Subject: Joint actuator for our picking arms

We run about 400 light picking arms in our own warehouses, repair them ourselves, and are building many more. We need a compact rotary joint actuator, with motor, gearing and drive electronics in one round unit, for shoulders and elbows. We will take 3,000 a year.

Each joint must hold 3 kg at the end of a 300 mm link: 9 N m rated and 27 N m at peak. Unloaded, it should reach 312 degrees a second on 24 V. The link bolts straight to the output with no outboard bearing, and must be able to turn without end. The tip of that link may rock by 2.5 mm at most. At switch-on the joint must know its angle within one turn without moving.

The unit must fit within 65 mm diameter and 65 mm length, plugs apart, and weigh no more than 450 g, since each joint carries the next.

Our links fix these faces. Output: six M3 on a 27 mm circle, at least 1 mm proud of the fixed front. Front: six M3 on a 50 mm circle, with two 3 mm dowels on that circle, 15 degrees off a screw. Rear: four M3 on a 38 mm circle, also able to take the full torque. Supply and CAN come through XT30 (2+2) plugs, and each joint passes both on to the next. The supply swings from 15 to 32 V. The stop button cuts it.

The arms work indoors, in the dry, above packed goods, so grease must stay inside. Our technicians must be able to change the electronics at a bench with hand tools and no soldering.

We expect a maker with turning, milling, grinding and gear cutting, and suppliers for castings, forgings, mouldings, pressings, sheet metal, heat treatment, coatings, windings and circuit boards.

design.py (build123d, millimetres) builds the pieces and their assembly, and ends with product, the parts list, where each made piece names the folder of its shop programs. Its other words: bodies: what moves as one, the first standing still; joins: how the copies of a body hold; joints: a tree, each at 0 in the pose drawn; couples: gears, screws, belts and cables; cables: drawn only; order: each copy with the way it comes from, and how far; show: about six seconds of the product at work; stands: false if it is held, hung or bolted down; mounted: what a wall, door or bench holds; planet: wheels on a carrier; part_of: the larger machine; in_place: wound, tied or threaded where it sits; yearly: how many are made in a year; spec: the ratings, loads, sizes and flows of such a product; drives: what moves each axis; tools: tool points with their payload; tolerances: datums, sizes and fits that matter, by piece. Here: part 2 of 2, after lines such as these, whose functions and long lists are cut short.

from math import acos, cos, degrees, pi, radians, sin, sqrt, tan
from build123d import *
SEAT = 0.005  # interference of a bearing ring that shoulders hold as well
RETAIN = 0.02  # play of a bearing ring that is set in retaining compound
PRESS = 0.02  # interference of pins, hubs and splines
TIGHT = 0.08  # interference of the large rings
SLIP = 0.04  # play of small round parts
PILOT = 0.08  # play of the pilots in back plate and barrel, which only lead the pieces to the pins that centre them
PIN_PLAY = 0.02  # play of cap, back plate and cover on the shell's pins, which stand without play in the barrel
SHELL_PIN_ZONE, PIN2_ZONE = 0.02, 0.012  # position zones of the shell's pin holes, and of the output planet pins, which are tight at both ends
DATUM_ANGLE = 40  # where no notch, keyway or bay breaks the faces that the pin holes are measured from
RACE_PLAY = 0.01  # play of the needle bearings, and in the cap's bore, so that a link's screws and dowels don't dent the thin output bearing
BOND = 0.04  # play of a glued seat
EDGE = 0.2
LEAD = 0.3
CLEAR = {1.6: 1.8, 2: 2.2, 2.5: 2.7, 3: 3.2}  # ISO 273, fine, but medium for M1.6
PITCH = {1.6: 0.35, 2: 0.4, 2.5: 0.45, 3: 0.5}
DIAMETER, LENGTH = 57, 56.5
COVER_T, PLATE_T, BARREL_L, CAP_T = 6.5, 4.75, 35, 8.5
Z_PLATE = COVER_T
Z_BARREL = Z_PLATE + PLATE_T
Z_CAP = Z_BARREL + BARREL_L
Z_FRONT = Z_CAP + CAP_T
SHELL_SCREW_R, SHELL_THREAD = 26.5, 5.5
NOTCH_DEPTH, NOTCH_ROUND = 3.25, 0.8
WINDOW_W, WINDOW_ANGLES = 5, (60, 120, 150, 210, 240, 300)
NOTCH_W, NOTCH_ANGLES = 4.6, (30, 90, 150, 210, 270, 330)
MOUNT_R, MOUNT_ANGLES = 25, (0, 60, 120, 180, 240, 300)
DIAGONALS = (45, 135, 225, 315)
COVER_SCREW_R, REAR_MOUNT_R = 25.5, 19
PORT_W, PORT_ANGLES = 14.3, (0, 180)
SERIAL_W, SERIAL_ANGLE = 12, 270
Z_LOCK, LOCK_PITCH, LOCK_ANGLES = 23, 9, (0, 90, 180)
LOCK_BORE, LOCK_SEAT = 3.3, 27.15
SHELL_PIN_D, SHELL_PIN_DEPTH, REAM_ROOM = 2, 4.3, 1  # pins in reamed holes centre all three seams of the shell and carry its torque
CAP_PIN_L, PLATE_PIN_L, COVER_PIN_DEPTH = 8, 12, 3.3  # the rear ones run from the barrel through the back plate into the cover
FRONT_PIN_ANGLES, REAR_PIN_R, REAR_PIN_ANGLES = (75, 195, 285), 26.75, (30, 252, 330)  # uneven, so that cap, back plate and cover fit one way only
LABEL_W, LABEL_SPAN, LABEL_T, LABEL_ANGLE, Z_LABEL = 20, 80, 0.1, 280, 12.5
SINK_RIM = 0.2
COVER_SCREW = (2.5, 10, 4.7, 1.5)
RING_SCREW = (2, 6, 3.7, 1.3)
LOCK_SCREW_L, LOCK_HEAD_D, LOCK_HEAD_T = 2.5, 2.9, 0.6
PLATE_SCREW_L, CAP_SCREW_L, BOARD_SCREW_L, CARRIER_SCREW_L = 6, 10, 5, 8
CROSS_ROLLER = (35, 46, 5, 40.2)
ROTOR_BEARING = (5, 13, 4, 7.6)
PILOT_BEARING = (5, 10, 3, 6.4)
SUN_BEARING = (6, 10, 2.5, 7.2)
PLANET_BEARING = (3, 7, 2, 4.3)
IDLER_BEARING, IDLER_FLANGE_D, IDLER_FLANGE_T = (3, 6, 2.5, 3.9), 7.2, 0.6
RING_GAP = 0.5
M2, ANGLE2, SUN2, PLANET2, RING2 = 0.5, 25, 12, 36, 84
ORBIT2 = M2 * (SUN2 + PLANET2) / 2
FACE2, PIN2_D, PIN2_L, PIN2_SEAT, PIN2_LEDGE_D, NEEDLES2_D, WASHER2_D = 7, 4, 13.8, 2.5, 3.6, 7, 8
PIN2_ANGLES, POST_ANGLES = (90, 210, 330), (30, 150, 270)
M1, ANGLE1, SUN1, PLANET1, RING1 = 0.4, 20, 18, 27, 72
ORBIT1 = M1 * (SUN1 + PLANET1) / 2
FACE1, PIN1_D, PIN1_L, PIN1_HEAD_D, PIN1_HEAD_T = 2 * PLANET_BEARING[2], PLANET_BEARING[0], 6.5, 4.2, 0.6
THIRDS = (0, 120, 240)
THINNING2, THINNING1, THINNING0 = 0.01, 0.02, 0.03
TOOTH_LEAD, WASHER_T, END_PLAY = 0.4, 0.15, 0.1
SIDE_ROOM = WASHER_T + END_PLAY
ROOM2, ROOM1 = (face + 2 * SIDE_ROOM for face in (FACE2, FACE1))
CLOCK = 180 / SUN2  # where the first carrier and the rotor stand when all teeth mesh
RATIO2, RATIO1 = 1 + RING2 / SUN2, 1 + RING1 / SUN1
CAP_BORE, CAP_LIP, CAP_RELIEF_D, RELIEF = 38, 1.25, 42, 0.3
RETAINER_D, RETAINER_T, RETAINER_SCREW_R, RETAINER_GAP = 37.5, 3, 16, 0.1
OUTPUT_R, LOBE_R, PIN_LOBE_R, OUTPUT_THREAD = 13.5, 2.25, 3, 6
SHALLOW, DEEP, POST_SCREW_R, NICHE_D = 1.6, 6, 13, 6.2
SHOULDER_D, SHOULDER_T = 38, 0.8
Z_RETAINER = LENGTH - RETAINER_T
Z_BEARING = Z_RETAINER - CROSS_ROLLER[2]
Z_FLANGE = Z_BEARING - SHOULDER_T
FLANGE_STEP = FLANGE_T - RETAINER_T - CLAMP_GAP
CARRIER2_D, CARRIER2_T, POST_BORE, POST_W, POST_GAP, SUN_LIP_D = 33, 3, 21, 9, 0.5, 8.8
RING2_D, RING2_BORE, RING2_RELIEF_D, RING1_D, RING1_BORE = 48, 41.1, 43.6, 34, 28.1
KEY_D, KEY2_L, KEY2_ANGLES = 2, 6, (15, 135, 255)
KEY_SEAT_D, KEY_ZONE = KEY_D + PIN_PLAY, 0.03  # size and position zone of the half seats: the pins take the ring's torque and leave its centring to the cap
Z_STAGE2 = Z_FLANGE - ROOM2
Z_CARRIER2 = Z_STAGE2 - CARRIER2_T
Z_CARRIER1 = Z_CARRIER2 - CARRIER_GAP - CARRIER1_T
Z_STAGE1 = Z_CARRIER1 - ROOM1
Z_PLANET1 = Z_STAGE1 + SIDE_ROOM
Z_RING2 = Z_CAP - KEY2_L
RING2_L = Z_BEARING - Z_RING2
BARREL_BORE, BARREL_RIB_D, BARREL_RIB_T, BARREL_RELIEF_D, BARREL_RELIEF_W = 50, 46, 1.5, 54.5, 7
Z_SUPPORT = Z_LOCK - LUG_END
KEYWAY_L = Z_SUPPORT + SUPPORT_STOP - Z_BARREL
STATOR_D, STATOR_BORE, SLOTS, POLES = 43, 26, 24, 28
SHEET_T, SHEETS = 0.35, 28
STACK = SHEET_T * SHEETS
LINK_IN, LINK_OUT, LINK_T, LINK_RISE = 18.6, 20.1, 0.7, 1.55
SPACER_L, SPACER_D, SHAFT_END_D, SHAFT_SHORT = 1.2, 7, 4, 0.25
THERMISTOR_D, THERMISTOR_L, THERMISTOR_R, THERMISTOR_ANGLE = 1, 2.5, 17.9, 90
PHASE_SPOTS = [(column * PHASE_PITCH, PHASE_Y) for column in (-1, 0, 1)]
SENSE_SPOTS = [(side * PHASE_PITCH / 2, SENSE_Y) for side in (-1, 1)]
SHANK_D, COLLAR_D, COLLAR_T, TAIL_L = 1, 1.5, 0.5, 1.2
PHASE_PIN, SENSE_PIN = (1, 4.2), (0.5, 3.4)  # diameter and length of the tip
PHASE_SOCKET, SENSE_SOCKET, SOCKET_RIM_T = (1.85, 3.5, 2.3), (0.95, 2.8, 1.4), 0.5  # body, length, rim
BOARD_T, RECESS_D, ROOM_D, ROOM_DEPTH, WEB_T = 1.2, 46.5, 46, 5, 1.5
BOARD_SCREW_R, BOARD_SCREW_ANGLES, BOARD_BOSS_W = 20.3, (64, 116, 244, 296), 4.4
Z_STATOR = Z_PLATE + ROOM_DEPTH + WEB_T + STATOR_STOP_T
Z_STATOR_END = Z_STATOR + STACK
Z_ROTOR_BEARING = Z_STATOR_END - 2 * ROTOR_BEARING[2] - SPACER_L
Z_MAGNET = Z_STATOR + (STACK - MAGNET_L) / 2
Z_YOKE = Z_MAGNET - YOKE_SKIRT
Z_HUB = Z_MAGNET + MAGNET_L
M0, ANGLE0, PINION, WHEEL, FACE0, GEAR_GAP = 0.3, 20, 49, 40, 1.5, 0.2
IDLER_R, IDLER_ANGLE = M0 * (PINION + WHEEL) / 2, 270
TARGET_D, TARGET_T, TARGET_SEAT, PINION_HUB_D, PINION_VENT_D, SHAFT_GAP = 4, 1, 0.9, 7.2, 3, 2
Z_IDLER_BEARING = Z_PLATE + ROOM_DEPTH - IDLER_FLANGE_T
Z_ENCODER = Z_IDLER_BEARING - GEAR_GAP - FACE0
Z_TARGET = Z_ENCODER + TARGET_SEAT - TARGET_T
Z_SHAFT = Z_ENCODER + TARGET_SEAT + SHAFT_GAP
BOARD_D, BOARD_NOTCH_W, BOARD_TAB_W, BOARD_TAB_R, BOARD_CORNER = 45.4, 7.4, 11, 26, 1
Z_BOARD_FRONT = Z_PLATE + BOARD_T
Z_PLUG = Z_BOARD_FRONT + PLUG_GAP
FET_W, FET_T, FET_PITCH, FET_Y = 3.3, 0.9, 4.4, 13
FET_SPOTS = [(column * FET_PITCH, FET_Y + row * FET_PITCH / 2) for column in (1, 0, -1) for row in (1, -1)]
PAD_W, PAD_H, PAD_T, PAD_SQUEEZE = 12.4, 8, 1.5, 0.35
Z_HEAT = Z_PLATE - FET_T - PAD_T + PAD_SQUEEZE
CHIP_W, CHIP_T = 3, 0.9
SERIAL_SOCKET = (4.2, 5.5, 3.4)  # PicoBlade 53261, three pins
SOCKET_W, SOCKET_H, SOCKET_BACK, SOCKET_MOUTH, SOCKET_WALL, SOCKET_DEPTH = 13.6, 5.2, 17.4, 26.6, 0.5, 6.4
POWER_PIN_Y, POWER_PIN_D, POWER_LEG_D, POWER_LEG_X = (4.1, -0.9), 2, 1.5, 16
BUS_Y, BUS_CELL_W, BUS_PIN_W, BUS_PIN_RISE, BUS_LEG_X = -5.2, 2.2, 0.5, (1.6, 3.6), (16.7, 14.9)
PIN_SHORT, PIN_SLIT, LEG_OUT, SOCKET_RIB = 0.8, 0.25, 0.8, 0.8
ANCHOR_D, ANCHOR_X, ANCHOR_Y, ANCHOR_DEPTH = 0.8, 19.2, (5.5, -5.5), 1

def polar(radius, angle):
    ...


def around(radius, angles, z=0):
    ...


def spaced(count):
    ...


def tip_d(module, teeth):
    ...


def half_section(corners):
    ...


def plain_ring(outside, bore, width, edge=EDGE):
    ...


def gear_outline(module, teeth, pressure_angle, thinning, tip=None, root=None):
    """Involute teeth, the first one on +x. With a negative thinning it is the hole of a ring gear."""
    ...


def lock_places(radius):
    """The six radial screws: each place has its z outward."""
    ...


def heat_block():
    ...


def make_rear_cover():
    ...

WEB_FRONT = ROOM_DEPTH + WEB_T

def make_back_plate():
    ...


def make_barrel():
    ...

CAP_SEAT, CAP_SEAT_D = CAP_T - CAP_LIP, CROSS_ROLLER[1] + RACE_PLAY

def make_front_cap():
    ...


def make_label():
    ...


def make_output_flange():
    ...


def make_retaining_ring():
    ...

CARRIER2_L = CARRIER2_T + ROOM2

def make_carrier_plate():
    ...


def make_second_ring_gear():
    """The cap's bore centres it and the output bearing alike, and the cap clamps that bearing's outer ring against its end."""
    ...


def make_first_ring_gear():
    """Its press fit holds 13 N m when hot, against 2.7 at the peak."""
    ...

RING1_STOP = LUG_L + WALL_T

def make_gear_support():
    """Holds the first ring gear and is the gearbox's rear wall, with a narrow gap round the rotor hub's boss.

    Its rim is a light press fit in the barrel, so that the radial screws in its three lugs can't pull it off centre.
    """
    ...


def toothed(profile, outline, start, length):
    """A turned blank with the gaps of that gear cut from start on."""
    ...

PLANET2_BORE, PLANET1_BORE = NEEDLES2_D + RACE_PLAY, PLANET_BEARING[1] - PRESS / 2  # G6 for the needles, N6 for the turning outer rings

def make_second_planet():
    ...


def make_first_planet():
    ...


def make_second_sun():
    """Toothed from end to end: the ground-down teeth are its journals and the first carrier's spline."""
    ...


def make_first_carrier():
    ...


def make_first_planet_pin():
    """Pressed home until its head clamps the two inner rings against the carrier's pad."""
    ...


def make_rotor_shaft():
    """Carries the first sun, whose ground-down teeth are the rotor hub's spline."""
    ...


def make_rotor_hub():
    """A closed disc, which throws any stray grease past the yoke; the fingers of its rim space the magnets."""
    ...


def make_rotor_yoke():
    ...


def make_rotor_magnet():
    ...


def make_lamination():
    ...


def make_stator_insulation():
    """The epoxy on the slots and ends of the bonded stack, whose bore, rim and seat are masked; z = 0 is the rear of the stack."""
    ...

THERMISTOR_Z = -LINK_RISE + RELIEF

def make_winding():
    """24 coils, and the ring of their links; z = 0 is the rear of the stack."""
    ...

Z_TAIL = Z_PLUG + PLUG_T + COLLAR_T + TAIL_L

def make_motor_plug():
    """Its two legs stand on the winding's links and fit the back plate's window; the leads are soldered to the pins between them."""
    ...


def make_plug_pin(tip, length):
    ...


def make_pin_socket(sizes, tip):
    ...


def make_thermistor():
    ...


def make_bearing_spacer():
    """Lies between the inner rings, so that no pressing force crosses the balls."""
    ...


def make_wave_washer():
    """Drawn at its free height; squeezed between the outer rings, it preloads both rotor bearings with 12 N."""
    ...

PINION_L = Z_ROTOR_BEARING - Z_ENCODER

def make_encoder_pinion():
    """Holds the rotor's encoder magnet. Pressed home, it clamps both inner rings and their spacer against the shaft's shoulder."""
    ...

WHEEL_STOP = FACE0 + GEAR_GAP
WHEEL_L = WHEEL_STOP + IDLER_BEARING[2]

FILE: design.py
WHEEL_PROFILE = [(TARGET_D + BOND, 0, EDGE), (tip_d(M0, WHEEL), 0), (tip_d(M0, WHEEL), FACE0), (IDLER_BEARING[3], FACE0), (IDLER_BEARING[3], WHEEL_STOP),
                 (IDLER_BEARING[0] - RETAIN, WHEEL_STOP), (IDLER_BEARING[0] - RETAIN, WHEEL_L, LEAD), (0, WHEEL_L), (0, TARGET_SEAT), (TARGET_D + BOND, TARGET_SEAT)]


def make_encoder_wheel():
    return toothed(WHEEL_PROFILE, gear_outline(M0, WHEEL, ANGLE0, THINNING0), 0, FACE0)


def make_encoder_magnet():
    with BuildPart() as magnet:
        revolve(half_section([(0, 0), (TARGET_D, 0, EDGE / 2), (TARGET_D, TARGET_T, EDGE / 2), (0, TARGET_T)]), Axis.Z)
    return magnet.part


# The board's top faces the cover, so its own x is the actuator's -x.
BOARD_SCREWS = [polar(BOARD_SCREW_R, angle) for angle in BOARD_SCREW_ANGLES]
PHASE_HOLES, SENSE_HOLES = ([(-x, y) for x, y in spots] for spots in (PHASE_SPOTS, SENSE_SPOTS))
POWER_HOLES = [(-side * POWER_LEG_X, side * y) for side in (1, -1) for y in POWER_PIN_Y]
BUS_HOLES = [(-side * x, side * BUS_Y) for side in (1, -1) for x in BUS_LEG_X]
ANCHOR_HOLES = [(-side * ANCHOR_X, y) for side in (1, -1) for y in ANCHOR_Y]
PHASE_HOLE_D, SENSE_HOLE_D, POWER_HOLE_D, BUS_HOLE_D, ANCHOR_HOLE_D = 1.9, 1, 1.8, 0.9, 1


def board_outline():
    with BuildSketch() as outline:
        Circle(BOARD_D / 2)
        with Locations(*around(BOARD_TAB_R / 2, [SERIAL_ANGLE])):
            Rectangle(BOARD_TAB_R, BOARD_TAB_W)
        with Locations(*around(REAR_MOUNT_R + BOARD_NOTCH_W, DIAGONALS)):
            SlotCenterToCenter(2 * BOARD_NOTCH_W, BOARD_NOTCH_W, mode=Mode.SUBTRACT)
        fillet([v for v in outline.vertices() if Vector(v).length > BOARD_D / 2 - 1e-4 and abs(v.Y) > 1e-4], BOARD_CORNER)
    return outline.sketch


def make_driver_board():
    with BuildPart() as board:
        extrude(board_outline(), amount=BOARD_T)
        for spots, diameter in ((BOARD_SCREWS, CLEAR[2]), (PHASE_HOLES, PHASE_HOLE_D), (SENSE_HOLES, SENSE_HOLE_D),
                                (POWER_HOLES, POWER_HOLE_D), (BUS_HOLES, BUS_HOLE_D), (ANCHOR_HOLES, ANCHOR_HOLE_D)):
            with Locations(*spots):
                Hole(diameter / 2)
    return board.part


def make_chip(width, height):
    with BuildPart() as chip:
        with BuildSketch():
            Rectangle(width, width)
        extrude(amount=height)
    return chip.part


def make_thermal_pad():
    with BuildPart() as pad:
        extrude(heat_block(), amount=PAD_T)
    return pad.part


def make_serial_socket():
    depth, width, height = SERIAL_SOCKET
    with BuildPart() as socket:
        Box(depth, width, height, align=(Align.MAX, Align.CENTER, Align.MIN))
        with Locations((0, 0, height / 2)):
            Box(1.5 * depth, width - 2 * SOCKET_WALL, height - 2 * SOCKET_WALL, mode=Mode.SUBTRACT)
            with Locations((-PIN_SHORT, 0)), GridLocations(0, 1.25, 1, 3):
                Box(depth - 2 * PIN_SHORT, LEAD, LEAD, align=(Align.MAX, Align.CENTER, Align.CENTER))
    return socket.part


def make_power_socket():
    """The housing; z = 0 is the board's face, and it stands toward -z."""
    cell_h = SOCKET_H - 2 * SOCKET_WALL
    cell_from, cell_to = BUS_Y + BUS_CELL_W / 2 + SOCKET_WALL / 2, SOCKET_W / 2 - SOCKET_WALL
    with BuildPart() as socket:
        with BuildSketch(Plane.YZ.offset(SOCKET_BACK)):
            with Locations((0, -SOCKET_H / 2)):
                RectangleRounded(SOCKET_W, SOCKET_H, LEAD)
        extrude(amount=SOCKET_MOUTH - SOCKET_BACK)
        with BuildSketch(Plane.YZ.offset(SOCKET_MOUTH)) as cells:
            with Locations(((cell_from + cell_to) / 2, -SOCKET_H / 2)):
                Rectangle(cell_to - cell_from, cell_h)
            chamfer(cells.vertices().group_by(Axis.X)[0], 1.2)  # keys the plug
            with Locations((sum(POWER_PIN_Y) / 2, -SOCKET_WALL)):  # rib between the two poles
                Circle(SOCKET_RIB / 2, mode=Mode.SUBTRACT)
            with Locations((BUS_Y, -SOCKET_H / 2)):
                Rectangle(BUS_CELL_W, cell_h)
        extrude(amount=-SOCKET_DEPTH, mode=Mode.SUBTRACT)
        with BuildSketch(Plane.YZ.offset(SOCKET_BACK)):
            with Locations(*[(y, -SOCKET_H / 2) for y in POWER_PIN_Y]):
                Circle(POWER_PIN_D / 2)
            with Locations(*[(BUS_Y, -rise) for rise in BUS_PIN_RISE]):
                Rectangle(BUS_PIN_W, BUS_PIN_W)
        extrude(amount=SOCKET_DEPTH, mode=Mode.SUBTRACT)
        with Locations(*[(ANCHOR_X, y) for y in ANCHOR_Y]):
            Hole(ANCHOR_D / 2, ANCHOR_DEPTH)
    return socket.part


def make_socket_anchor():
    with BuildPart() as leg:
        with BuildSketch(Plane.XY.offset(-ANCHOR_DEPTH)):
            Circle(ANCHOR_D / 2)
        extrude(amount=ANCHOR_DEPTH + BOARD_T + LEG_OUT)
    return leg.part


def make_power_contact():
    tip = SOCKET_MOUTH - PIN_SHORT
    with BuildPart() as contact:
        with BuildSketch(Plane.YZ.offset(POWER_LEG_X - POWER_PIN_D / 2)):
            with Locations((0, -SOCKET_H / 2)):
                Circle(POWER_PIN_D / 2)
        extrude(amount=tip - POWER_LEG_X + POWER_PIN_D / 2)
        fillet(contact.edges().sort_by(Axis.X)[-1], POWER_PIN_D / 4)
        with Locations(*[Pos(tip, 0, -SOCKET_H / 2) * Rot(angle, 0, 0) for angle in DIAGONALS[:2]]):
            Box(SOCKET_DEPTH, PIN_SLIT, 2 * POWER_PIN_D, mode=Mode.SUBTRACT)
        with Locations((POWER_LEG_X, 0, -SOCKET_H / 2)):
            Cylinder(POWER_LEG_D / 2, SOCKET_H / 2 + BOARD_T + LEG_OUT, align=(Align.CENTER, Align.CENTER, Align.MIN))
    return contact.part


def make_bus_contact(row):
    x, z, half, tip, foot = BUS_LEG_X[row], -BUS_PIN_RISE[row], BUS_PIN_W / 2, SOCKET_MOUTH - 3 * PIN_SHORT, BOARD_T + LEG_OUT
    with BuildPart() as contact:
        with BuildSketch(Plane.XZ):
            Polygon((x - half, z - half), (tip, z - half), (tip, z + half), (x + half, z + half), (x + half, foot), (x - half, foot), align=None)
        extrude(amount=half, both=True)
    return contact.part


# ---------------------------------------------------------------- standard parts


def make_ring(outside, bore, width, edge=EDGE / 2):
    with BuildPart() as ring:
        revolve(half_section(plain_ring(outside, bore, width, edge)), Axis.Z)
    return ring.part


def make_bearing(sizes):
    bore, outside, width, inner = sizes
    return make_ring(inner, bore, width), make_ring(outside, inner + RING_GAP, width)


def make_flanged_ring():
    bore, outside, width = IDLER_BEARING[3] + RING_GAP, *IDLER_BEARING[1:3]
    with BuildPart() as ring:
        revolve(half_section([(bore, 0), (IDLER_FLANGE_D, 0), (IDLER_FLANGE_D, IDLER_FLANGE_T), (outside, IDLER_FLANGE_T), (outside, width, EDGE / 2), (bore, width)]), Axis.Z)
    return ring.part


def make_washer(pin, outside):
    with BuildPart() as washer:
        with BuildSketch():
            Circle(outside / 2)
            Circle(pin / 2 + SLIP, mode=Mode.SUBTRACT)
        extrude(amount=WASHER_T)
    return washer.part


def make_pin(diameter, length, edge=EDGE):
    with BuildPart() as pin:
        revolve(half_section([(0, 0), (diameter, 0, edge), (diameter, length, edge), (0, length)]), Axis.Z)
    return pin.part


def socket_screw(size, length, head, key):
    """A screw from the corners of its head, with a hexagon socket in its top."""
    top = head[-1][1]
    with BuildPart() as screw:
        revolve(half_section([(0, -length), (size, -length, size / 8), *head, (0, top)]), Axis.Z)
        with BuildSketch(Plane.XY.offset(top)):
            RegularPolygon(key / 2, 6, major_radius=False)
        extrude(amount=-0.7 * key, mode=Mode.SUBTRACT)
    return screw.part


def make_cap_screw(length):
    """ISO 4762 M2."""
    return socket_screw(2, length, [(2, 0), (3.8, 0), (3.8, 2, EDGE)], 1.5)


def make_button_screw(length):
    """ISO 7380 M3."""
    return socket_screw(3, length, [(3, 0), (5.7, 0), (5.7, 0.3), (5.1, 0.8), (4, 1.35), (2.6, 1.65)], 2)


def make_sunk_screw(size, length, head, key):
    return socket_screw(size, length, [(size, -SINK_RIM - (head - size) / 2), (head, -SINK_RIM), (head, 0)], key)


def cross_screw(size, length, head):
    """A screw from the corners of its head, with a cross recess in its top."""
    top = head[-1][1]
    with BuildPart() as screw:
        revolve(half_section([(0, -length), (size, -length, size / 8), *head, (0, top)]), Axis.Z)
        for plane in (Plane.XZ, Plane.YZ):
            with BuildSketch(plane):
                Polygon((-0.55 * size, top), (-EDGE, top - size / 2), (EDGE, top - size / 2), (0.55 * size, top), align=None)
            extrude(amount=EDGE, both=True, mode=Mode.SUBTRACT)
    return screw.part


def make_pan_screw(length):
    """ISO 7045 M2."""
    return cross_screw(2, length, [(2, 0), (4, 0), (4, 0.7), (3.7, 1.1), (3.1, 1.4), (2.4, 1.6)])


def make_lock_screw():
    return cross_screw(1.6, LOCK_SCREW_L, [(1.6, 0), (LOCK_HEAD_D, 0), (LOCK_HEAD_D, LOCK_HEAD_T, EDGE / 2)])


# ---------------------------------------------------------------- assembly: it lies on its side, the output toward +x

AXIS = Location(Plane(origin=(0, 0, DIAMETER / 2 + LABEL_T), x_dir=(0, 1, 0), z_dir=(1, 0, 0)))
FLIP = Rot(0, 180, 0)
PIN1_ANGLES = [CLOCK + angle for angle in THIRDS]
FRONT, REAR = [1, 0, 0], [-1, 0, 0]


def at(z, angle=0, radius=0):
    return AXIS * Rot(0, 0, angle) * Pos(radius, 0, z)


def each(piece, z, angles, radius=0, turn=Location()):
    return [at(z, angle, radius) * turn * piece for angle in angles]


def spot(z, angle=0, radius=0):
    return [round(v, 3) for v in at(z, angle, radius).position]


def outward(angle):
    return [0, *[round(v, 3) for v in polar(1, angle)]]


if __name__ == "__main__":
    cross_inner, cross_outer = make_bearing(CROSS_ROLLER)
    rotor_inner, rotor_outer = make_bearing(ROTOR_BEARING)
    pilot_inner, pilot_outer = make_bearing(PILOT_BEARING)
    sun_inner, sun_outer = make_bearing(SUN_BEARING)
    planet_inner, planet_outer = make_bearing(PLANET_BEARING)
    idler_inner, idler_outer = make_bearing(IDLER_BEARING)[0], make_flanged_ring()
    lamination, target, lock_screw, power_contact = make_lamination(), make_encoder_magnet(), make_lock_screw(), make_power_contact()
    washer2, anchor = make_washer(PIN2_D, WASHER2_D), make_socket_anchor()
    transistor, encoder_chip = make_chip(FET_W, FET_T), make_chip(CHIP_W, CHIP_T)
    phase_pin, phase_socket = make_plug_pin(*PHASE_PIN), make_pin_socket(PHASE_SOCKET, PHASE_PIN[0])
    sense_pin, sense_socket = make_plug_pin(*SENSE_PIN), make_pin_socket(SENSE_SOCKET, SENSE_PIN[0])
    planet_seats = (Z_PLANET1, Z_PLANET1 + PLANET_BEARING[2])
    rotor_seats = (Z_ROTOR_BEARING, Z_STATOR_END - ROTOR_BEARING[2])
    encoder_radii = (0, IDLER_R)
    assembly = Compound(children=[
        at(Z_BARREL) * make_barrel(),  # Barrel-1
        at(0) * make_rear_cover(),  # Rear cover-1
        at(Z_PLATE) * make_back_plate(),  # Back plate-1
        at(Z_CAP) * make_front_cap(),  # Front cap-1
        at(Z_LABEL, LABEL_ANGLE - LABEL_SPAN / 2) * make_label(),  # Label-1
        *each(make_sunk_screw(*COVER_SCREW), 0, DIAGONALS, COVER_SCREW_R, FLIP),  # Cover screw
        *each(make_pan_screw(PLATE_SCREW_L), Z_PLATE + NOTCH_DEPTH, WINDOW_ANGLES, SHELL_SCREW_R, FLIP),  # Plate screw
        *each(make_cap_screw(CAP_SCREW_L), Z_FRONT - NOTCH_DEPTH, NOTCH_ANGLES, SHELL_SCREW_R),  # Cap screw
        *[at(Z_LOCK) * place * lock_screw for place in lock_places(LOCK_SEAT)],  # Radial screw
        *each(make_pin(SHELL_PIN_D, CAP_PIN_L), Z_CAP - SHELL_PIN_DEPTH, FRONT_PIN_ANGLES, SHELL_SCREW_R),  # Cap pin
        *each(make_pin(SHELL_PIN_D, PLATE_PIN_L), Z_BARREL + SHELL_PIN_DEPTH - PLATE_PIN_L, REAR_PIN_ANGLES, REAR_PIN_R),  # Plate pin
        at(Z_FLANGE) * make_output_flange(),  # Output flange-1
        at(Z_RETAINER) * make_retaining_ring(),  # Retaining ring-1
        *each(make_sunk_screw(*RING_SCREW), LENGTH, DIAGONALS, RETAINER_SCREW_R),  # Ring screw
        at(Z_BEARING) * cross_inner,  # Output bearing inner-1
        at(Z_BEARING) * cross_outer,  # Output bearing outer-1
        at(Z_CARRIER2) * make_carrier_plate(),  # Carrier plate-1
        *each(make_button_screw(CARRIER_SCREW_L), LENGTH - DEEP, POST_ANGLES, POST_SCREW_R),  # Carrier screw
        at(Z_RING2) * make_second_ring_gear(),  # Second ring gear-1
        *each(make_pin(KEY_D, KEY2_L), Z_RING2, KEY2_ANGLES, RING2_D / 2),  # Second ring pin
        *each(make_pin(PIN2_D, PIN2_L, LEAD), Z_STAGE2 - PIN2_SEAT, PIN2_ANGLES, ORBIT2),  # Second planet pin
        *each(make_second_planet(), Z_STAGE2 + SIDE_ROOM, PIN2_ANGLES, ORBIT2),  # Second planet
        *each(make_ring(PLANET2_BORE, PIN2_D + RACE_PLAY, FACE2), Z_STAGE2 + SIDE_ROOM, PIN2_ANGLES, ORBIT2),  # Second needle bearing
        *[copy for z in (Z_STAGE2, Z_FLANGE - WASHER_T) for copy in each(washer2, z, PIN2_ANGLES, ORBIT2)],  # Second thrust washer
        at(Z_CARRIER1, CLOCK) * make_second_sun(),  # Second sun gear-1
        at(Z_FLANGE) * pilot_inner,  # Pilot bearing inner-1
        at(Z_FLANGE) * pilot_outer,  # Pilot bearing outer-1
        at(Z_STAGE2 - SUN_BEARING[2]) * sun_inner,  # Sun bearing inner-1
        at(Z_STAGE2 - SUN_BEARING[2]) * sun_outer,  # Sun bearing outer-1
        at(Z_CARRIER1, CLOCK) * make_first_carrier(),  # First carrier-1
        *each(make_first_planet_pin(), Z_PLANET1, PIN1_ANGLES, ORBIT1),  # First planet pin
        *each(make_first_planet(), Z_PLANET1, PIN1_ANGLES, ORBIT1),  # First planet
        *[copy for z in planet_seats for copy in each(planet_inner, z, PIN1_ANGLES, ORBIT1)],  # Planet bearing inner
        *[copy for z in planet_seats for copy in each(planet_outer, z, PIN1_ANGLES, ORBIT1)],  # Planet bearing outer
        at(Z_SUPPORT) * make_gear_support(),  # Gear support-1
        at(Z_STAGE1) * make_first_ring_gear(),  # First ring gear-1
        *[at(Z_STATOR + k * SHEET_T) * lamination for k in range(SHEETS)],  # Stator lamination
        at(Z_STATOR) * make_stator_insulation(),  # Stator insulation-1
        at(Z_STATOR) * make_winding(),  # Stator winding-1
        at(Z_STATOR + THERMISTOR_Z, THERMISTOR_ANGLE, THERMISTOR_R) * make_thermistor(),  # Thermistor-1
        at(Z_PLUG) * make_motor_plug(),  # Motor plug-1
        *[at(Z_PLUG) * Pos(x, y) * phase_pin for x, y in PHASE_SPOTS],  # Phase pin
        *[at(Z_PLUG) * Pos(x, y) * sense_pin for x, y in SENSE_SPOTS],  # Sense pin
        at(Z_SHAFT, CLOCK) * make_rotor_shaft(),  # Rotor shaft-1
        at(Z_HUB, CLOCK) * make_rotor_hub(),  # Rotor hub-1
        at(Z_YOKE) * make_rotor_yoke(),  # Rotor yoke-1
        *each(make_rotor_magnet(), Z_MAGNET, [CLOCK + angle for angle in spaced(POLES)]),  # Rotor magnet
        *[at(z) * rotor_inner for z in rotor_seats],  # Rotor bearing inner
        *[at(z) * rotor_outer for z in rotor_seats],  # Rotor bearing outer
        at(Z_ROTOR_BEARING + ROTOR_BEARING[2]) * make_bearing_spacer(),  # Bearing spacer-1
        at(Z_ROTOR_BEARING + ROTOR_BEARING[2] + SPACER_L / 2) * make_wave_washer(),  # Wave washer-1
        at(Z_ENCODER, IDLER_ANGLE) * make_encoder_pinion(),  # Encoder pinion-1
        at(Z_ENCODER, IDLER_ANGLE, IDLER_R) * Rot(0, 0, 180 / WHEEL) * make_encoder_wheel(),  # Encoder wheel-1
        at(Z_IDLER_BEARING, IDLER_ANGLE, IDLER_R) * idler_inner,  # Encoder bearing inner-1
        at(Z_IDLER_BEARING, IDLER_ANGLE, IDLER_R) * idler_outer,  # Encoder bearing outer-1
        *[at(Z_TARGET, IDLER_ANGLE, radius) * target for radius in encoder_radii],  # Encoder magnet
        at(Z_BOARD_FRONT) * FLIP * make_driver_board(),  # Driver board-1
        *each(make_cap_screw(BOARD_SCREW_L), Z_PLATE, BOARD_SCREW_ANGLES, BOARD_SCREW_R, FLIP),  # Board screw
        at(Z_BOARD_FRONT) * encoder_chip,  # Rotor encoder-1
        at(Z_BOARD_FRONT, IDLER_ANGLE, IDLER_R) * encoder_chip,  # Output encoder-1
        *[at(Z_PLATE) * FLIP * Pos(x, y) * transistor for x, y in FET_SPOTS],  # Transistor
        at(Z_HEAT - PAD_SQUEEZE) * make_thermal_pad(),  # Thermal pad-1
        at(Z_BOARD_FRONT, SERIAL_ANGLE, BOARD_TAB_R) * make_serial_socket(),  # Serial socket-1

        *each(make_power_socket(), Z_PLATE, PORT_ANGLES),  # Power socket
        *[copy for y in POWER_PIN_Y for copy in each(power_contact, Z_PLATE, PORT_ANGLES, 0, Pos(0, y))],  # Power contact
        *each(make_bus_contact(0), Z_PLATE, PORT_ANGLES, 0, Pos(0, BUS_Y)),  # Bus high contact
        *each(make_bus_contact(1), Z_PLATE, PORT_ANGLES, 0, Pos(0, BUS_Y)),  # Bus low contact
        *[copy for y in ANCHOR_Y for copy in each(anchor, Z_PLATE, PORT_ANGLES, 0, Pos(ANCHOR_X, y))],  # Socket anchor
        *[at(Z_BOARD_FRONT) * Pos(x, y) * phase_socket for x, y in PHASE_SPOTS],  # Phase socket
        *[at(Z_BOARD_FRONT) * Pos(x, y) * sense_socket for x, y in SENSE_SPOTS],  # Sense socket
    ])


def copies(name, count, first=1):
    return [f"{name}-{k}" for k in range(first, first + count)]


def rings(name, number=1):
    return [f"{name} inner-{number}", f"{name} outer-{number}"]


def made(name, material, finish):
    return {name: {"folder": name.lower().replace(" ", "_"), "material": material, "finish": finish}}


def bought(name, sold_as, finish, material="steel", **more):
    return {name: {"bought": sold_as, "finish": finish, "material": material, **more}}


def bearing(name, sold_as, grams, inner=0.4):
    return bought(f"{name} inner", sold_as, "steel", grams=round(inner * grams, 2)) | bought(f"{name} outer", sold_as, "steel", grams=round((1 - inner) * grams, 2))


def male(size, start, length):
    return [{"male": True, "d": size, "pitch": PITCH[size], "from": [0, 0, -start], "to": [0, 0, -length]}]


def sunk(name, screw):
    size, length, head, key = screw
    return bought(name, f"countersunk hex socket screw M{size}x{length}, head {head}", BLACK_STEEL, threads=male(size, SINK_RIM + (head - size) / 2, length))


def put(what, way, travel):
    return {"put": [what] if isinstance(what, str) else what, "from": way, "travel": travel}


def hinge(name, on, place, **more):
    return {"name": name, "type": "hinge", "on": on, "moves": name, "at": place, "axis": FRONT, **more}


def on_piece(radius, angle, z):
    return [round(v, 3) for v in (*polar(radius, angle), z)]


def pin_holes(diameter, zone, radius, angles, z):
    return [{"at": on_piece(radius + diameter / 2, angle, z), "size": "H7", "position": zone} for angle in angles]


def front_pin_holes(play, z):
    return pin_holes(SHELL_PIN_D + play, SHELL_PIN_ZONE, SHELL_SCREW_R, FRONT_PIN_ANGLES, z)


def rear_pin_holes(play, z):
    return pin_holes(SHELL_PIN_D + play, SHELL_PIN_ZONE, REAR_PIN_R, REAR_PIN_ANGLES, z)


def planet_pin_holes(z):
    return pin_holes(PIN2_D - PRESS, PIN2_ZONE, ORBIT2, PIN2_ANGLES, z)


def half_seats(side, z):
    """The seats of the second ring gear's pins: side is 1 in the barrel and -1 in the ring."""
    return [{"at": on_piece((RING2_D + side * KEY_SEAT_D) / 2, angle, z), "size": "H8", "position": KEY_ZONE} for angle in KEY2_ANGLES]


def fit(diameter, z, band):
    return [{"at": on_piece(diameter / 2, DATUM_ANGLE, z), "size": band}]


def drawing(holes, *turned, clocked=True):
    """The datums are the seating face and the central bore or register, each given as (diameter, z), and then the pin holes that clock the piece."""
    datums = [on_piece(d / 2, DATUM_ANGLE, z) for d, z in turned] + [hole["at"] for hole in holes if clocked]
    return {"general": "ISO 2768-mK", "datums": datums[:3], "features": holes}


def lead(diameter, finish, *points):
    """Each point is (x, y, z, direction), with x and y as in the pieces."""
    return {"d": diameter, "finish": finish, "through": [["housing", [round(v, 3) for v in (AXIS * Pos(x, y, z)).position], way] for x, y, z, way in points]}


AL6061, AL7075, GEAR_STEEL, TOUGH_STEEL, BRASS = "aluminium 6061-T6", "aluminium 7075-T6", "case-hardening steel 16MnCr5", "alloy steel 42CrMo4", "brass C360"
BLACK, BLACK_STEEL = "#23252d anodised aluminium", "blackened steel"
XT30 = "XT30PW (2+2)-M power and CAN socket 15 A"
LAMINATIONS, MAGNETS = copies("Stator lamination", SHEETS), copies("Rotor magnet", POLES)
PLUG_PINS, PIN_SOCKETS = ([*copies(f"Phase {kind}", 3), *copies(f"Sense {kind}", 2)] for kind in ("pin", "socket"))
TRIO = (1, 2, 3)

product = {
    "name": "Robot joint actuator, 57 mm, 40:1",
    "yearly": 3000,
    "pieces": {
        **made("Barrel", AL6061, BLACK), **made("Rear cover", AL6061, BLACK), **made("Back plate", AL6061, BLACK),
        **made("Front cap", AL6061, BLACK), **made("Retaining ring", AL6061, BLACK),
        **made("Output flange", AL7075, "aluminium"), **made("Carrier plate", AL7075, "aluminium"), **made("Motor plug", "PBT-GF30 V0", "black plastic"),
        **made("Gear support", AL7075, "aluminium"), **made("Rotor hub", AL7075, "aluminium"), **made("Bearing spacer", TOUGH_STEEL, "steel"),
        **made("Second ring gear", TOUGH_STEEL, "steel"), **made("First ring gear", TOUGH_STEEL, "steel"), **made("First carrier", TOUGH_STEEL, "steel"),
        **made("Second planet", GEAR_STEEL, "steel"), **made("First planet", GEAR_STEEL, "steel"), **made("First planet pin", TOUGH_STEEL, "steel"),
        **made("Second sun gear", GEAR_STEEL, "steel"), **made("Rotor shaft", GEAR_STEEL, "steel"),
        **made("Rotor yoke", "mild steel S235", BLACK_STEEL), **made("Stator lamination", "electrical steel M270-35A", "steel"),
        **made("Encoder pinion", BRASS, "brass"), **made("Encoder wheel", BRASS, "brass"), **made("Driver board", "FR4", "green plastic"),
        **bought("Stator winding", "enamelled copper wire 0.45 mm class F, 24 coils of 19 turns in star, 24 V 8 A peak", "copper", "copper", grams=18),
        **bought("Rotor magnet", "arc magnet NdFeB N45SH 10 x 4 x 1.3", "nickel", "neodymium", grams=0.4),
        **bought("Encoder magnet", "diametric magnet NdFeB N35H 4 x 1", "nickel", "neodymium", grams=0.1),
        **bought("Stator insulation", "insulating epoxy powder resin class F, fused on 0.15 thick", "light blue plastic", "epoxy"),
        **bought("Phase pin", "barbed gold-plated contact pin 1.0 mm with solder tail, 9 A", "gold", "brass"),
        **bought("Sense pin", "barbed gold-plated contact pin 0.5 mm with solder tail, 3 A", "gold", "brass"),
        **bought("Phase socket", "solder-in pin receptacle for 1.0 mm pins, open bottom, 9 A", "gold", "brass"),
        **bought("Sense socket", "solder-in pin receptacle for 0.5 mm pins, open bottom, 3 A", "gold", "brass"),
        **bought("Wave washer", "bearing preload wave washer 10.9 x 12.7 x 0.2, free height 1.6", "steel", "spring steel", flexible=True),
        **bought("Thermistor", "NTC thermistor 10k, glass bead", "black plastic", "glass"),
        **bearing("Output bearing", "crossed roller bearing CRBT355 35x46x5", 23),
        **bearing("Rotor bearing", "BEARING 695", 2.4),
        # The second sun's bearings have the large radial clearance MC6, 0.02 to 0.028, in which it centres itself between its planets.
        **bearing("Pilot bearing", "shielded ball bearing, narrow type MR105ZZ/W3 5x10x3, clearance MC6", 0.9),
        **bearing("Sun bearing", "ball bearing MR106 6x10x2.5, clearance MC6", 0.6),
        **bearing("Planet bearing", "open ball bearing 618/3 3x7x2, clearance MC5", 0.32),
        **bearing("Encoder bearing", "flanged ball bearing MF63ZZ 3x6x2.5", 0.35, inner=0.25),
        **bought("Second needle bearing", "needle roller bearing, cage K4x7x7", "steel", grams=0.6),
        **bought("Second thrust washer", "hardened shim washer DIN 988 4x8x0.15", "steel"),
        **bought("Second planet pin", "hardened and ground bearing roller DIN 5402 4x13.8 G2, sort 0/-0.002, 60 HRC", "steel"),
        "Second ring pin": {"bought": f"ISO2338 {KEY_D}x{KEY2_L}"},
        "Cap pin": {"bought": f"ISO2338 {SHELL_PIN_D}x{CAP_PIN_L}"},
        "Plate pin": {"bought": f"ISO2338 {SHELL_PIN_D}x{PLATE_PIN_L}"},
        "Plate screw": {"bought": f"ISO7045 M2x{PLATE_SCREW_L}", "finish": BLACK_STEEL},
        "Cap screw": {"bought": f"ISO4762 M2x{CAP_SCREW_L}", "finish": BLACK_STEEL},
        "Board screw": {"bought": f"ISO4762 M2x{BOARD_SCREW_L}", "finish": BLACK_STEEL},
        "Carrier screw": {"bought": f"ISO7380 M3x{CARRIER_SCREW_L}", "finish": BLACK_STEEL},
        **sunk("Cover screw", COVER_SCREW), **sunk("Ring screw", RING_SCREW),
        **bought("Radial screw", f"thin head cross recess screw M1.6x{LOCK_SCREW_L}", BLACK_STEEL, threads=male(1.6, 0, LOCK_SCREW_L)),
        **bought("Power socket", XT30, "black plastic", "PA6", grams=0.4), **bought("Socket anchor", XT30, "nickel", "brass"),
        **bought("Power contact", XT30, "gold", "brass"), **bought("Bus high contact", XT30, "gold", "brass"), **bought("Bus low contact", XT30, "gold", "brass"),
        **bought("Serial socket", "PicoBlade 53261-0371 side entry socket, 3 pins at 1.25 mm", "white plastic", "PA6", grams=0.1),
        **bought("Transistor", "MOSFET CSD18543Q3A 60 V 12 A", "black plastic", "epoxy", grams=0.03),
        **bought("Rotor encoder", "magnetic angle sensor chip MA730, 14 bit", "black plastic", "epoxy", grams=0.03),
        **bought("Output encoder", "magnetic angle sensor chip MA730, 14 bit", "black plastic", "epoxy", grams=0.03),
        **bought("Thermal pad", "silicone thermal pad 1.5 mm, 3 W/mK", "light blue rubber", "silicone", grams=0.4),
        **bought("Label", "self-adhesive polyester label 40 x 20", "#23252d plastic", "PET", grams=0.1),
    },
    "bodies": {
        "housing": ["Barrel-1"],
        "output": ["Output flange-1", "Retaining ring-1", *copies("Ring screw", 4), "Output bearing inner-1", "Carrier plate-1", *copies("Carrier screw", 3),
                   *copies("Second planet pin", 3), *copies("Second thrust washer", 6), "Pilot bearing outer-1", "Sun bearing outer-1"],
        "first carrier": ["Second sun gear-1", "First carrier-1", *copies("First planet pin", 3), *copies("Planet bearing inner", 6),
                          "Pilot bearing inner-1", "Sun bearing inner-1"],
        "rotor": ["Rotor shaft-1", "Rotor hub-1", "Rotor yoke-1", *MAGNETS, *copies("Rotor bearing inner", 2), "Bearing spacer-1",
                  "Encoder pinion-1", "Encoder magnet-1"],
        "encoder wheel": ["Encoder wheel-1", "Encoder bearing inner-1", "Encoder magnet-2"],
        **{f"second planet {k}": [f"Second planet-{k}", f"Second needle bearing-{k}"] for k in TRIO},
        **{f"first planet {k}": [f"First planet-{k}", f"Planet bearing outer-{k}", f"Planet bearing outer-{k + 3}"] for k in TRIO},
    },
    "joins": [
        # Every screw also gets medium threadlocker, which is not listed
        ["Label-1", "Barrel-1", "glue"],
        ["Thermal pad-1", "Rear cover-1", "glue"],  # it sticks by its own tack
        # The next five rings are light push fits, and the shoulders and the retaining ring hold them along the axis
        ["Output bearing inner-1", "Output flange-1", "press"],
        ["Pilot bearing outer-1", "Output flange-1", "press"], ["Sun bearing outer-1", "Carrier plate-1", "press"],
        ["Pilot bearing inner-1", "Second sun gear-1", "press"], ["Sun bearing inner-1", "Second sun gear-1", "press"],
        ["First carrier-1", "Second sun gear-1", "press"], ["First ring gear-1", "Gear support-1", "press"], ["Gear support-1", "Barrel-1", "press"],
        *[[f"Second planet pin-{k}", holder, "press"] for k in TRIO for holder in ("Output flange-1", "Carrier plate-1")],
        *[[f"First planet pin-{k}", holder, "press"] for k in TRIO for holder in ("First carrier-1", f"Planet bearing inner-{k}", f"Planet bearing inner-{k + 3}")],
        *[[f"Planet bearing outer-{n}", f"First planet-{k}", "press"] for k in TRIO for n in (k, k + 3)],
        # The sheets are stacked on a keyed mandrel and baked, so that their bonding varnish joins them; then the stack is coated and wound.
        *[[sheet, below, "glue"] for below, sheet in zip(LAMINATIONS, LAMINATIONS[1:])],
        *[[sheet, "Back plate-1", "glue"] for sheet in LAMINATIONS],
        ["Stator insulation-1", LAMINATIONS[0], "glue"],  # it is fused to every sheet
        ["Stator winding-1", "Stator insulation-1", "glue"],
        ["Motor plug-1", "Stator winding-1", "glue"], ["Motor plug-1", "Back plate-1", "glue"],
        *[[pin, "Motor plug-1", "press"] for pin in PLUG_PINS],
        ["Thermistor-1", "Stator winding-1", "glue"],
        *[[magnet, "Rotor yoke-1", "glue"] for magnet in MAGNETS],
        ["Rotor yoke-1", "Rotor hub-1", "press"], ["Rotor hub-1", "Rotor shaft-1", "press"], ["Encoder pinion-1", "Rotor shaft-1", "press"],
        *[[ring, "Rotor shaft-1", "press"] for ring in copies("Rotor bearing inner", 2)],
        *[[ring, "Back plate-1", "glue"] for ring in copies("Rotor bearing outer", 2)],
        ["Encoder bearing inner-1", "Encoder wheel-1", "glue"], ["Encoder bearing outer-1", "Back plate-1", "glue"],
        ["Encoder magnet-1", "Encoder pinion-1", "glue"], ["Encoder magnet-2", "Encoder wheel-1", "glue"],
        *[[part, "Driver board-1", "solder"] for part in ("Rotor encoder-1", "Output encoder-1", "Serial socket-1", *copies("Transistor", 6),
                                                          *copies("Power contact", 4), *copies("Bus high contact", 2), *copies("Bus low contact", 2),
                                                          *copies("Socket anchor", 4), *PIN_SOCKETS)],
    ],
    "joints": [
        hinge("output", "housing", spot(Z_BEARING + CROSS_ROLLER[2] / 2)),
        hinge("first carrier", "output", spot(Z_STAGE2)),
        hinge("rotor", "housing", spot(Z_STATOR + STACK / 2)),
        hinge("encoder wheel", "housing", spot(Z_IDLER_BEARING + IDLER_BEARING[2] / 2, IDLER_ANGLE, IDLER_R)),
        *[hinge(f"second planet {k}", "output", spot(Z_STAGE2 + ROOM2 / 2, angle, ORBIT2)) for k, angle in zip(TRIO, PIN2_ANGLES)],
        *[hinge(f"first planet {k}", "first carrier", spot(Z_STAGE1 + ROOM1 / 2, angle, ORBIT1)) for k, angle in zip(TRIO, PIN1_ANGLES)],
    ],
    "couples": [
        *[{"follows": f"second planet {k}", "drive": "output", "ratio": -RING2 / PLANET2, "between": [f"Second planet-{k}", "Second ring gear-1"], "planet": True} for k in TRIO],
        {"follows": "first carrier", "drive": "second planet 1", "ratio": -PLANET2 / SUN2, "between": ["Second sun gear-1", "Second planet-1"], "planet": True},
        *[{"follows": f"first planet {k}", "drive": "output", "ratio": -RATIO2 * RING1 / PLANET1, "between": [f"First planet-{k}", "First ring gear-1"], "planet": True} for k in TRIO],
        {"follows": "rotor", "drive": "first planet 1", "ratio": -RATIO1 * PLANET1 / RING1, "between": ["Rotor shaft-1", "First planet-1"], "planet": True},
        {"follows": "encoder wheel", "drive": "rotor", "ratio": -PINION / WHEEL, "between": ["Encoder wheel-1", "Encoder pinion-1"]},
    ],
    # 0.094 N m an ampere at the rotor, 40:1 and 90% give 9 N m at 2.7 A and 27 at 8 A; unloaded it runs 52 to 53 rpm at 24 V.
    "drives": [{"joint": "output", "by": ["Stator winding-1", "Rotor magnet-1"], "rated": 9, "peak": 27, "speed": 312, "brake": False}],
    "tools": [{"on": "Output flange-1", "at": spot(LENGTH), "payload_kg": 3}],
    # Rail VM: 24 V (15 to 32), 3 A rated and 8 A peak, from either XT30 (2+2) socket; the other passes supply and CAN on.
    # All on VM bears 60 V or more, its eight 10 uF ceramic capacitors 100; a 600 W suppressor stands off 33 V and clamps plug-in surges at 53.
    # Above 32 V the controller stops feeding back and shorts the phases, so that braking heats the winding and doesn't lift the rail.
    # Rail 3.3 V: 0.6 A, from the board's step-down converter, for controller, encoders, CAN transceiver and lamp.
    # Motor: gate driver and six 12 A transistors. The three sleeved ends of the winding go to the motor plug's 9 A pins, on which the board docks one way only.
    # Phase currents: three 5 milliohm shunts, each read by an amplifier of the gate driver through a Kelvin pair of tracks.
    # Thermistor: its two leads go to the plug's small pins, and on to an analogue input. Both encoders sit on the board, on SPI and SSI.
    # There is no brake and no stop input: the robot's stop button cuts VM.
    "cables": [
        *[lead(0.9, colour, (x, y, Z_STATOR - LINK_RISE, REAR), (x, y, Z_TAIL, REAR)) for colour, (x, y) in zip(("yellow rubber", "green rubber", "blue rubber"), PHASE_SPOTS)],
        *[lead(0.25, "white rubber", (x / 4, THERMISTOR_R, Z_STATOR + THERMISTOR_Z, REAR), (x, y - SHANK_D / 2, Z_TAIL - TAIL_L / 2, outward(THERMISTOR_ANGLE))) for x, y in SENSE_SPOTS],
    ],
    "order": [
        {"group": "motor plug", "steps": [{"put": ["Motor plug-1"]}, put(PLUG_PINS, FRONT, 10)]},
        {"group": "stator", "steps": [
            {"put": LAMINATIONS[:1]}, *[put(sheet, FRONT, 5) for sheet in LAMINATIONS[1:]], {"put": ["Stator insulation-1"], "in_place": "poured"},
            {"put": ["Stator winding-1"], "in_place": "wound"}, put("Thermistor-1", REAR, 6), put("@motor plug", REAR, 6)]},
        # The bearings are pressed on by their inner rings; the wave washer preloads them while the outer rings' retaining compound sets.
        {"group": "rotor", "steps": [
            {"put": ["Rotor hub-1"]}, put("Rotor yoke-1", REAR, 8), put(MAGNETS[::2], REAR, 14), put(MAGNETS[1::2], REAR, 14), put("Rotor shaft-1", FRONT, 22),
            put(rings("Rotor bearing", 2), REAR, 16), put("Bearing spacer-1", REAR, 12), put("Wave washer-1", REAR, 12), put(rings("Rotor bearing", 1), REAR, 10)]},
        {"group": "motor", "steps": [
            {"put": ["Back plate-1"]}, put("@stator", FRONT, 22), put("@rotor", FRONT, 20), put(rings("Encoder bearing"), REAR, 10), put("Encoder pinion-1", REAR, 12),
            put("Encoder wheel-1", REAR, 10), put(copies("Encoder magnet", 2), REAR, 8)]},
        # A planet's two bearings are pressed in between flat anvils, flush with its faces.
        *[{"group": f"planet on its pin {k}", "steps": [
            {"put": [f"First planet-{k}"]}, put(rings("Planet bearing", k), REAR, 4), put(rings("Planet bearing", k + 3), FRONT, 4),
            put(f"First planet pin-{k}", REAR, 8)]} for k in TRIO],
        {"group": "first stage", "steps": [{"put": ["First carrier-1"]}, *[put(f"@planet on its pin {k}", REAR, 5) for k in TRIO]]},
        {"group": "flange", "steps": [{"put": ["Output flange-1"]}, put(rings("Pilot bearing"), REAR, 6)]},
        # The sun's two inner rings are backed through the open bores of carrier plate and flange.
        {"group": "output", "steps": [
            {"put": ["Carrier plate-1"]}, put(rings("Sun bearing"), FRONT, 14), put(copies("Second planet pin", 3), FRONT, 12), put("Second sun gear-1", FRONT, 16),
            put(copies("Second thrust washer", 3), FRONT, 14), put(copies("Second needle bearing", 3), FRONT, 14), put(copies("Second planet", 3), FRONT, 14),
            put(copies("Second thrust washer", 3, 4), FRONT, 6), put("@flange", FRONT, 8),
            put(copies("Carrier screw", 3), FRONT, 16), put(rings("Output bearing"), FRONT, 12), put("Retaining ring-1", FRONT, 6),
            put(copies("Ring screw", 4), FRONT, 9), put("@first stage", REAR, 6)]},
        {"group": "gear support", "steps": [{"put": ["Gear support-1"]}, put("First ring gear-1", FRONT, 8)]},
        {"group": "driver", "steps": [
            {"put": ["Driver board-1"]}, put(["Rotor encoder-1", "Output encoder-1", "Serial socket-1", *PIN_SOCKETS], FRONT, 5), put(copies("Transistor", 6), REAR, 5),
            *[put([f"Power socket-{k}", f"Power contact-{k}", f"Power contact-{k + 2}", f"Bus high contact-{k}", f"Bus low contact-{k}",
                   f"Socket anchor-{k}", f"Socket anchor-{k + 2}"], REAR, 8) for k in (1, 2)]]},
        {"group": "cover", "steps": [{"put": ["Rear cover-1"]}, put("Thermal pad-1", FRONT, 6)]},
        # The cap's screws take 0.25 N m and the retaining ring's 0.15, as both bear on the thin output bearing.
        {"put": ["Barrel-1"]},
        put("@gear support", REAR, 26),
        *[put(copies("Radial screw", 2, 2 * k + 1), outward(angle), 7) for k, angle in enumerate(LOCK_ANGLES)],
        put("Second ring gear-1", FRONT, 10), put(copies("Second ring pin", 3), FRONT, 10),
        put("@output", FRONT, 24), put(copies("Cap pin", 3), FRONT, 10), put("Front cap-1", FRONT, 14), put(copies("Cap screw", 6), FRONT, 16),
        put("@motor", REAR, 26), put(copies("Plate pin", 3), REAR, 14), put(copies("Plate screw", 6), REAR, 12),
        put("@driver", REAR, 8), put(copies("Board screw", 4), REAR, 12),
        put("@cover", REAR, 10), put(copies("Cover screw", 4), REAR, 13), put("Label-1", outward(LABEL_ANGLE), 8),
    ],
    # Each pattern of pin holes is drilled and reamed in one set-up, so that any two pieces go together without fitting.
    "tolerances": {
        "Barrel": drawing(rear_pin_holes(0, SHELL_PIN_DEPTH / 2) + front_pin_holes(0, BARREL_L - SHELL_PIN_DEPTH / 2) + half_seats(1, BARREL_L - KEY2_L / 2),
                          (DIAMETER - 1, 0), (BARREL_BORE, KEYWAY_L / 2)),
        "Front cap": drawing(front_pin_holes(PIN_PLAY, SHELL_PIN_DEPTH / 2) + fit(CAP_SEAT_D, CAP_SEAT / 2, "H7"), (CAP_RELIEF_D + 1, CAP_SEAT), (CAP_SEAT_D, CAP_SEAT / 2)),
        "Second ring gear": drawing(half_seats(-1, KEY2_L / 2) + fit(CROSS_ROLLER[1], (KEY2_L + RING2_L) / 2, "h7"),
                                    (RING2_RELIEF_D + 1, RING2_L), (CROSS_ROLLER[1], (KEY2_L + RING2_L) / 2), clocked=False),
        "Back plate": drawing(rear_pin_holes(PIN_PLAY, PLATE_T / 2), (DIAMETER - 1, PLATE_T), (BARREL_BORE - PILOT, (PLATE_T + WEB_FRONT) / 2)),
        "Rear cover": drawing(rear_pin_holes(PIN_PLAY, COVER_T - COVER_PIN_DEPTH / 2), (DIAMETER - 1, COVER_T)),
        "Output flange": drawing(planet_pin_holes(FLANGE_STEP / 2), (SHOULDER_D - 1, 0), (CROSS_ROLLER[0] + SEAT, FLANGE_STEP / 2), clocked=False),
        "Carrier plate": drawing(planet_pin_holes(CARRIER2_T / 2), (CARRIER2_D - 1, CARRIER2_L), (SUN_BEARING[1] - SEAT, CARRIER2_T / 2)),
        # These press fits alone hold their pieces, so their bands lie evenly about the sizes as drawn.
        "First ring gear": {"features": fit(RING1_D + TIGHT, ROOM1 / 2, "js7")},
        "Gear support": {"features": fit(RING1_D, RING1_STOP + ROOM1 / 2, "JS7")},
        "First planet": {"features": fit(PLANET1_BORE, FACE1 / 2, "JS6")},
        "Encoder pinion": {"features": fit(SHAFT_END_D, PINION_L - SHAFT_GAP, "JS7")},
    },
    "show": [
        {"move": {"output": 180}, "seconds": 1.5},
        {"move": {"output": -90}, "seconds": 2},
        {"move": {"output": 360}, "seconds": 2.5, "steady": True},
    ],
    "stands": False,
    "mounted": ["Front cap-1"],
    "part_of": "robot arm",
    "spec": {
        "size": [LENGTH, DIAMETER, DIAMETER], "grams": 390, "volts": 24, "watts": 72,
        "mates": [["Output flange-1", f"PCD {2 * OUTPUT_R:g}"], ["Front cap-1", f"PCD {2 * MOUNT_R}"], ["Rear cover-1", f"PCD {2 * REAR_MOUNT_R}"]],
        "loads": [{"joint": "output", "newton_metres": 27}],
    },
}
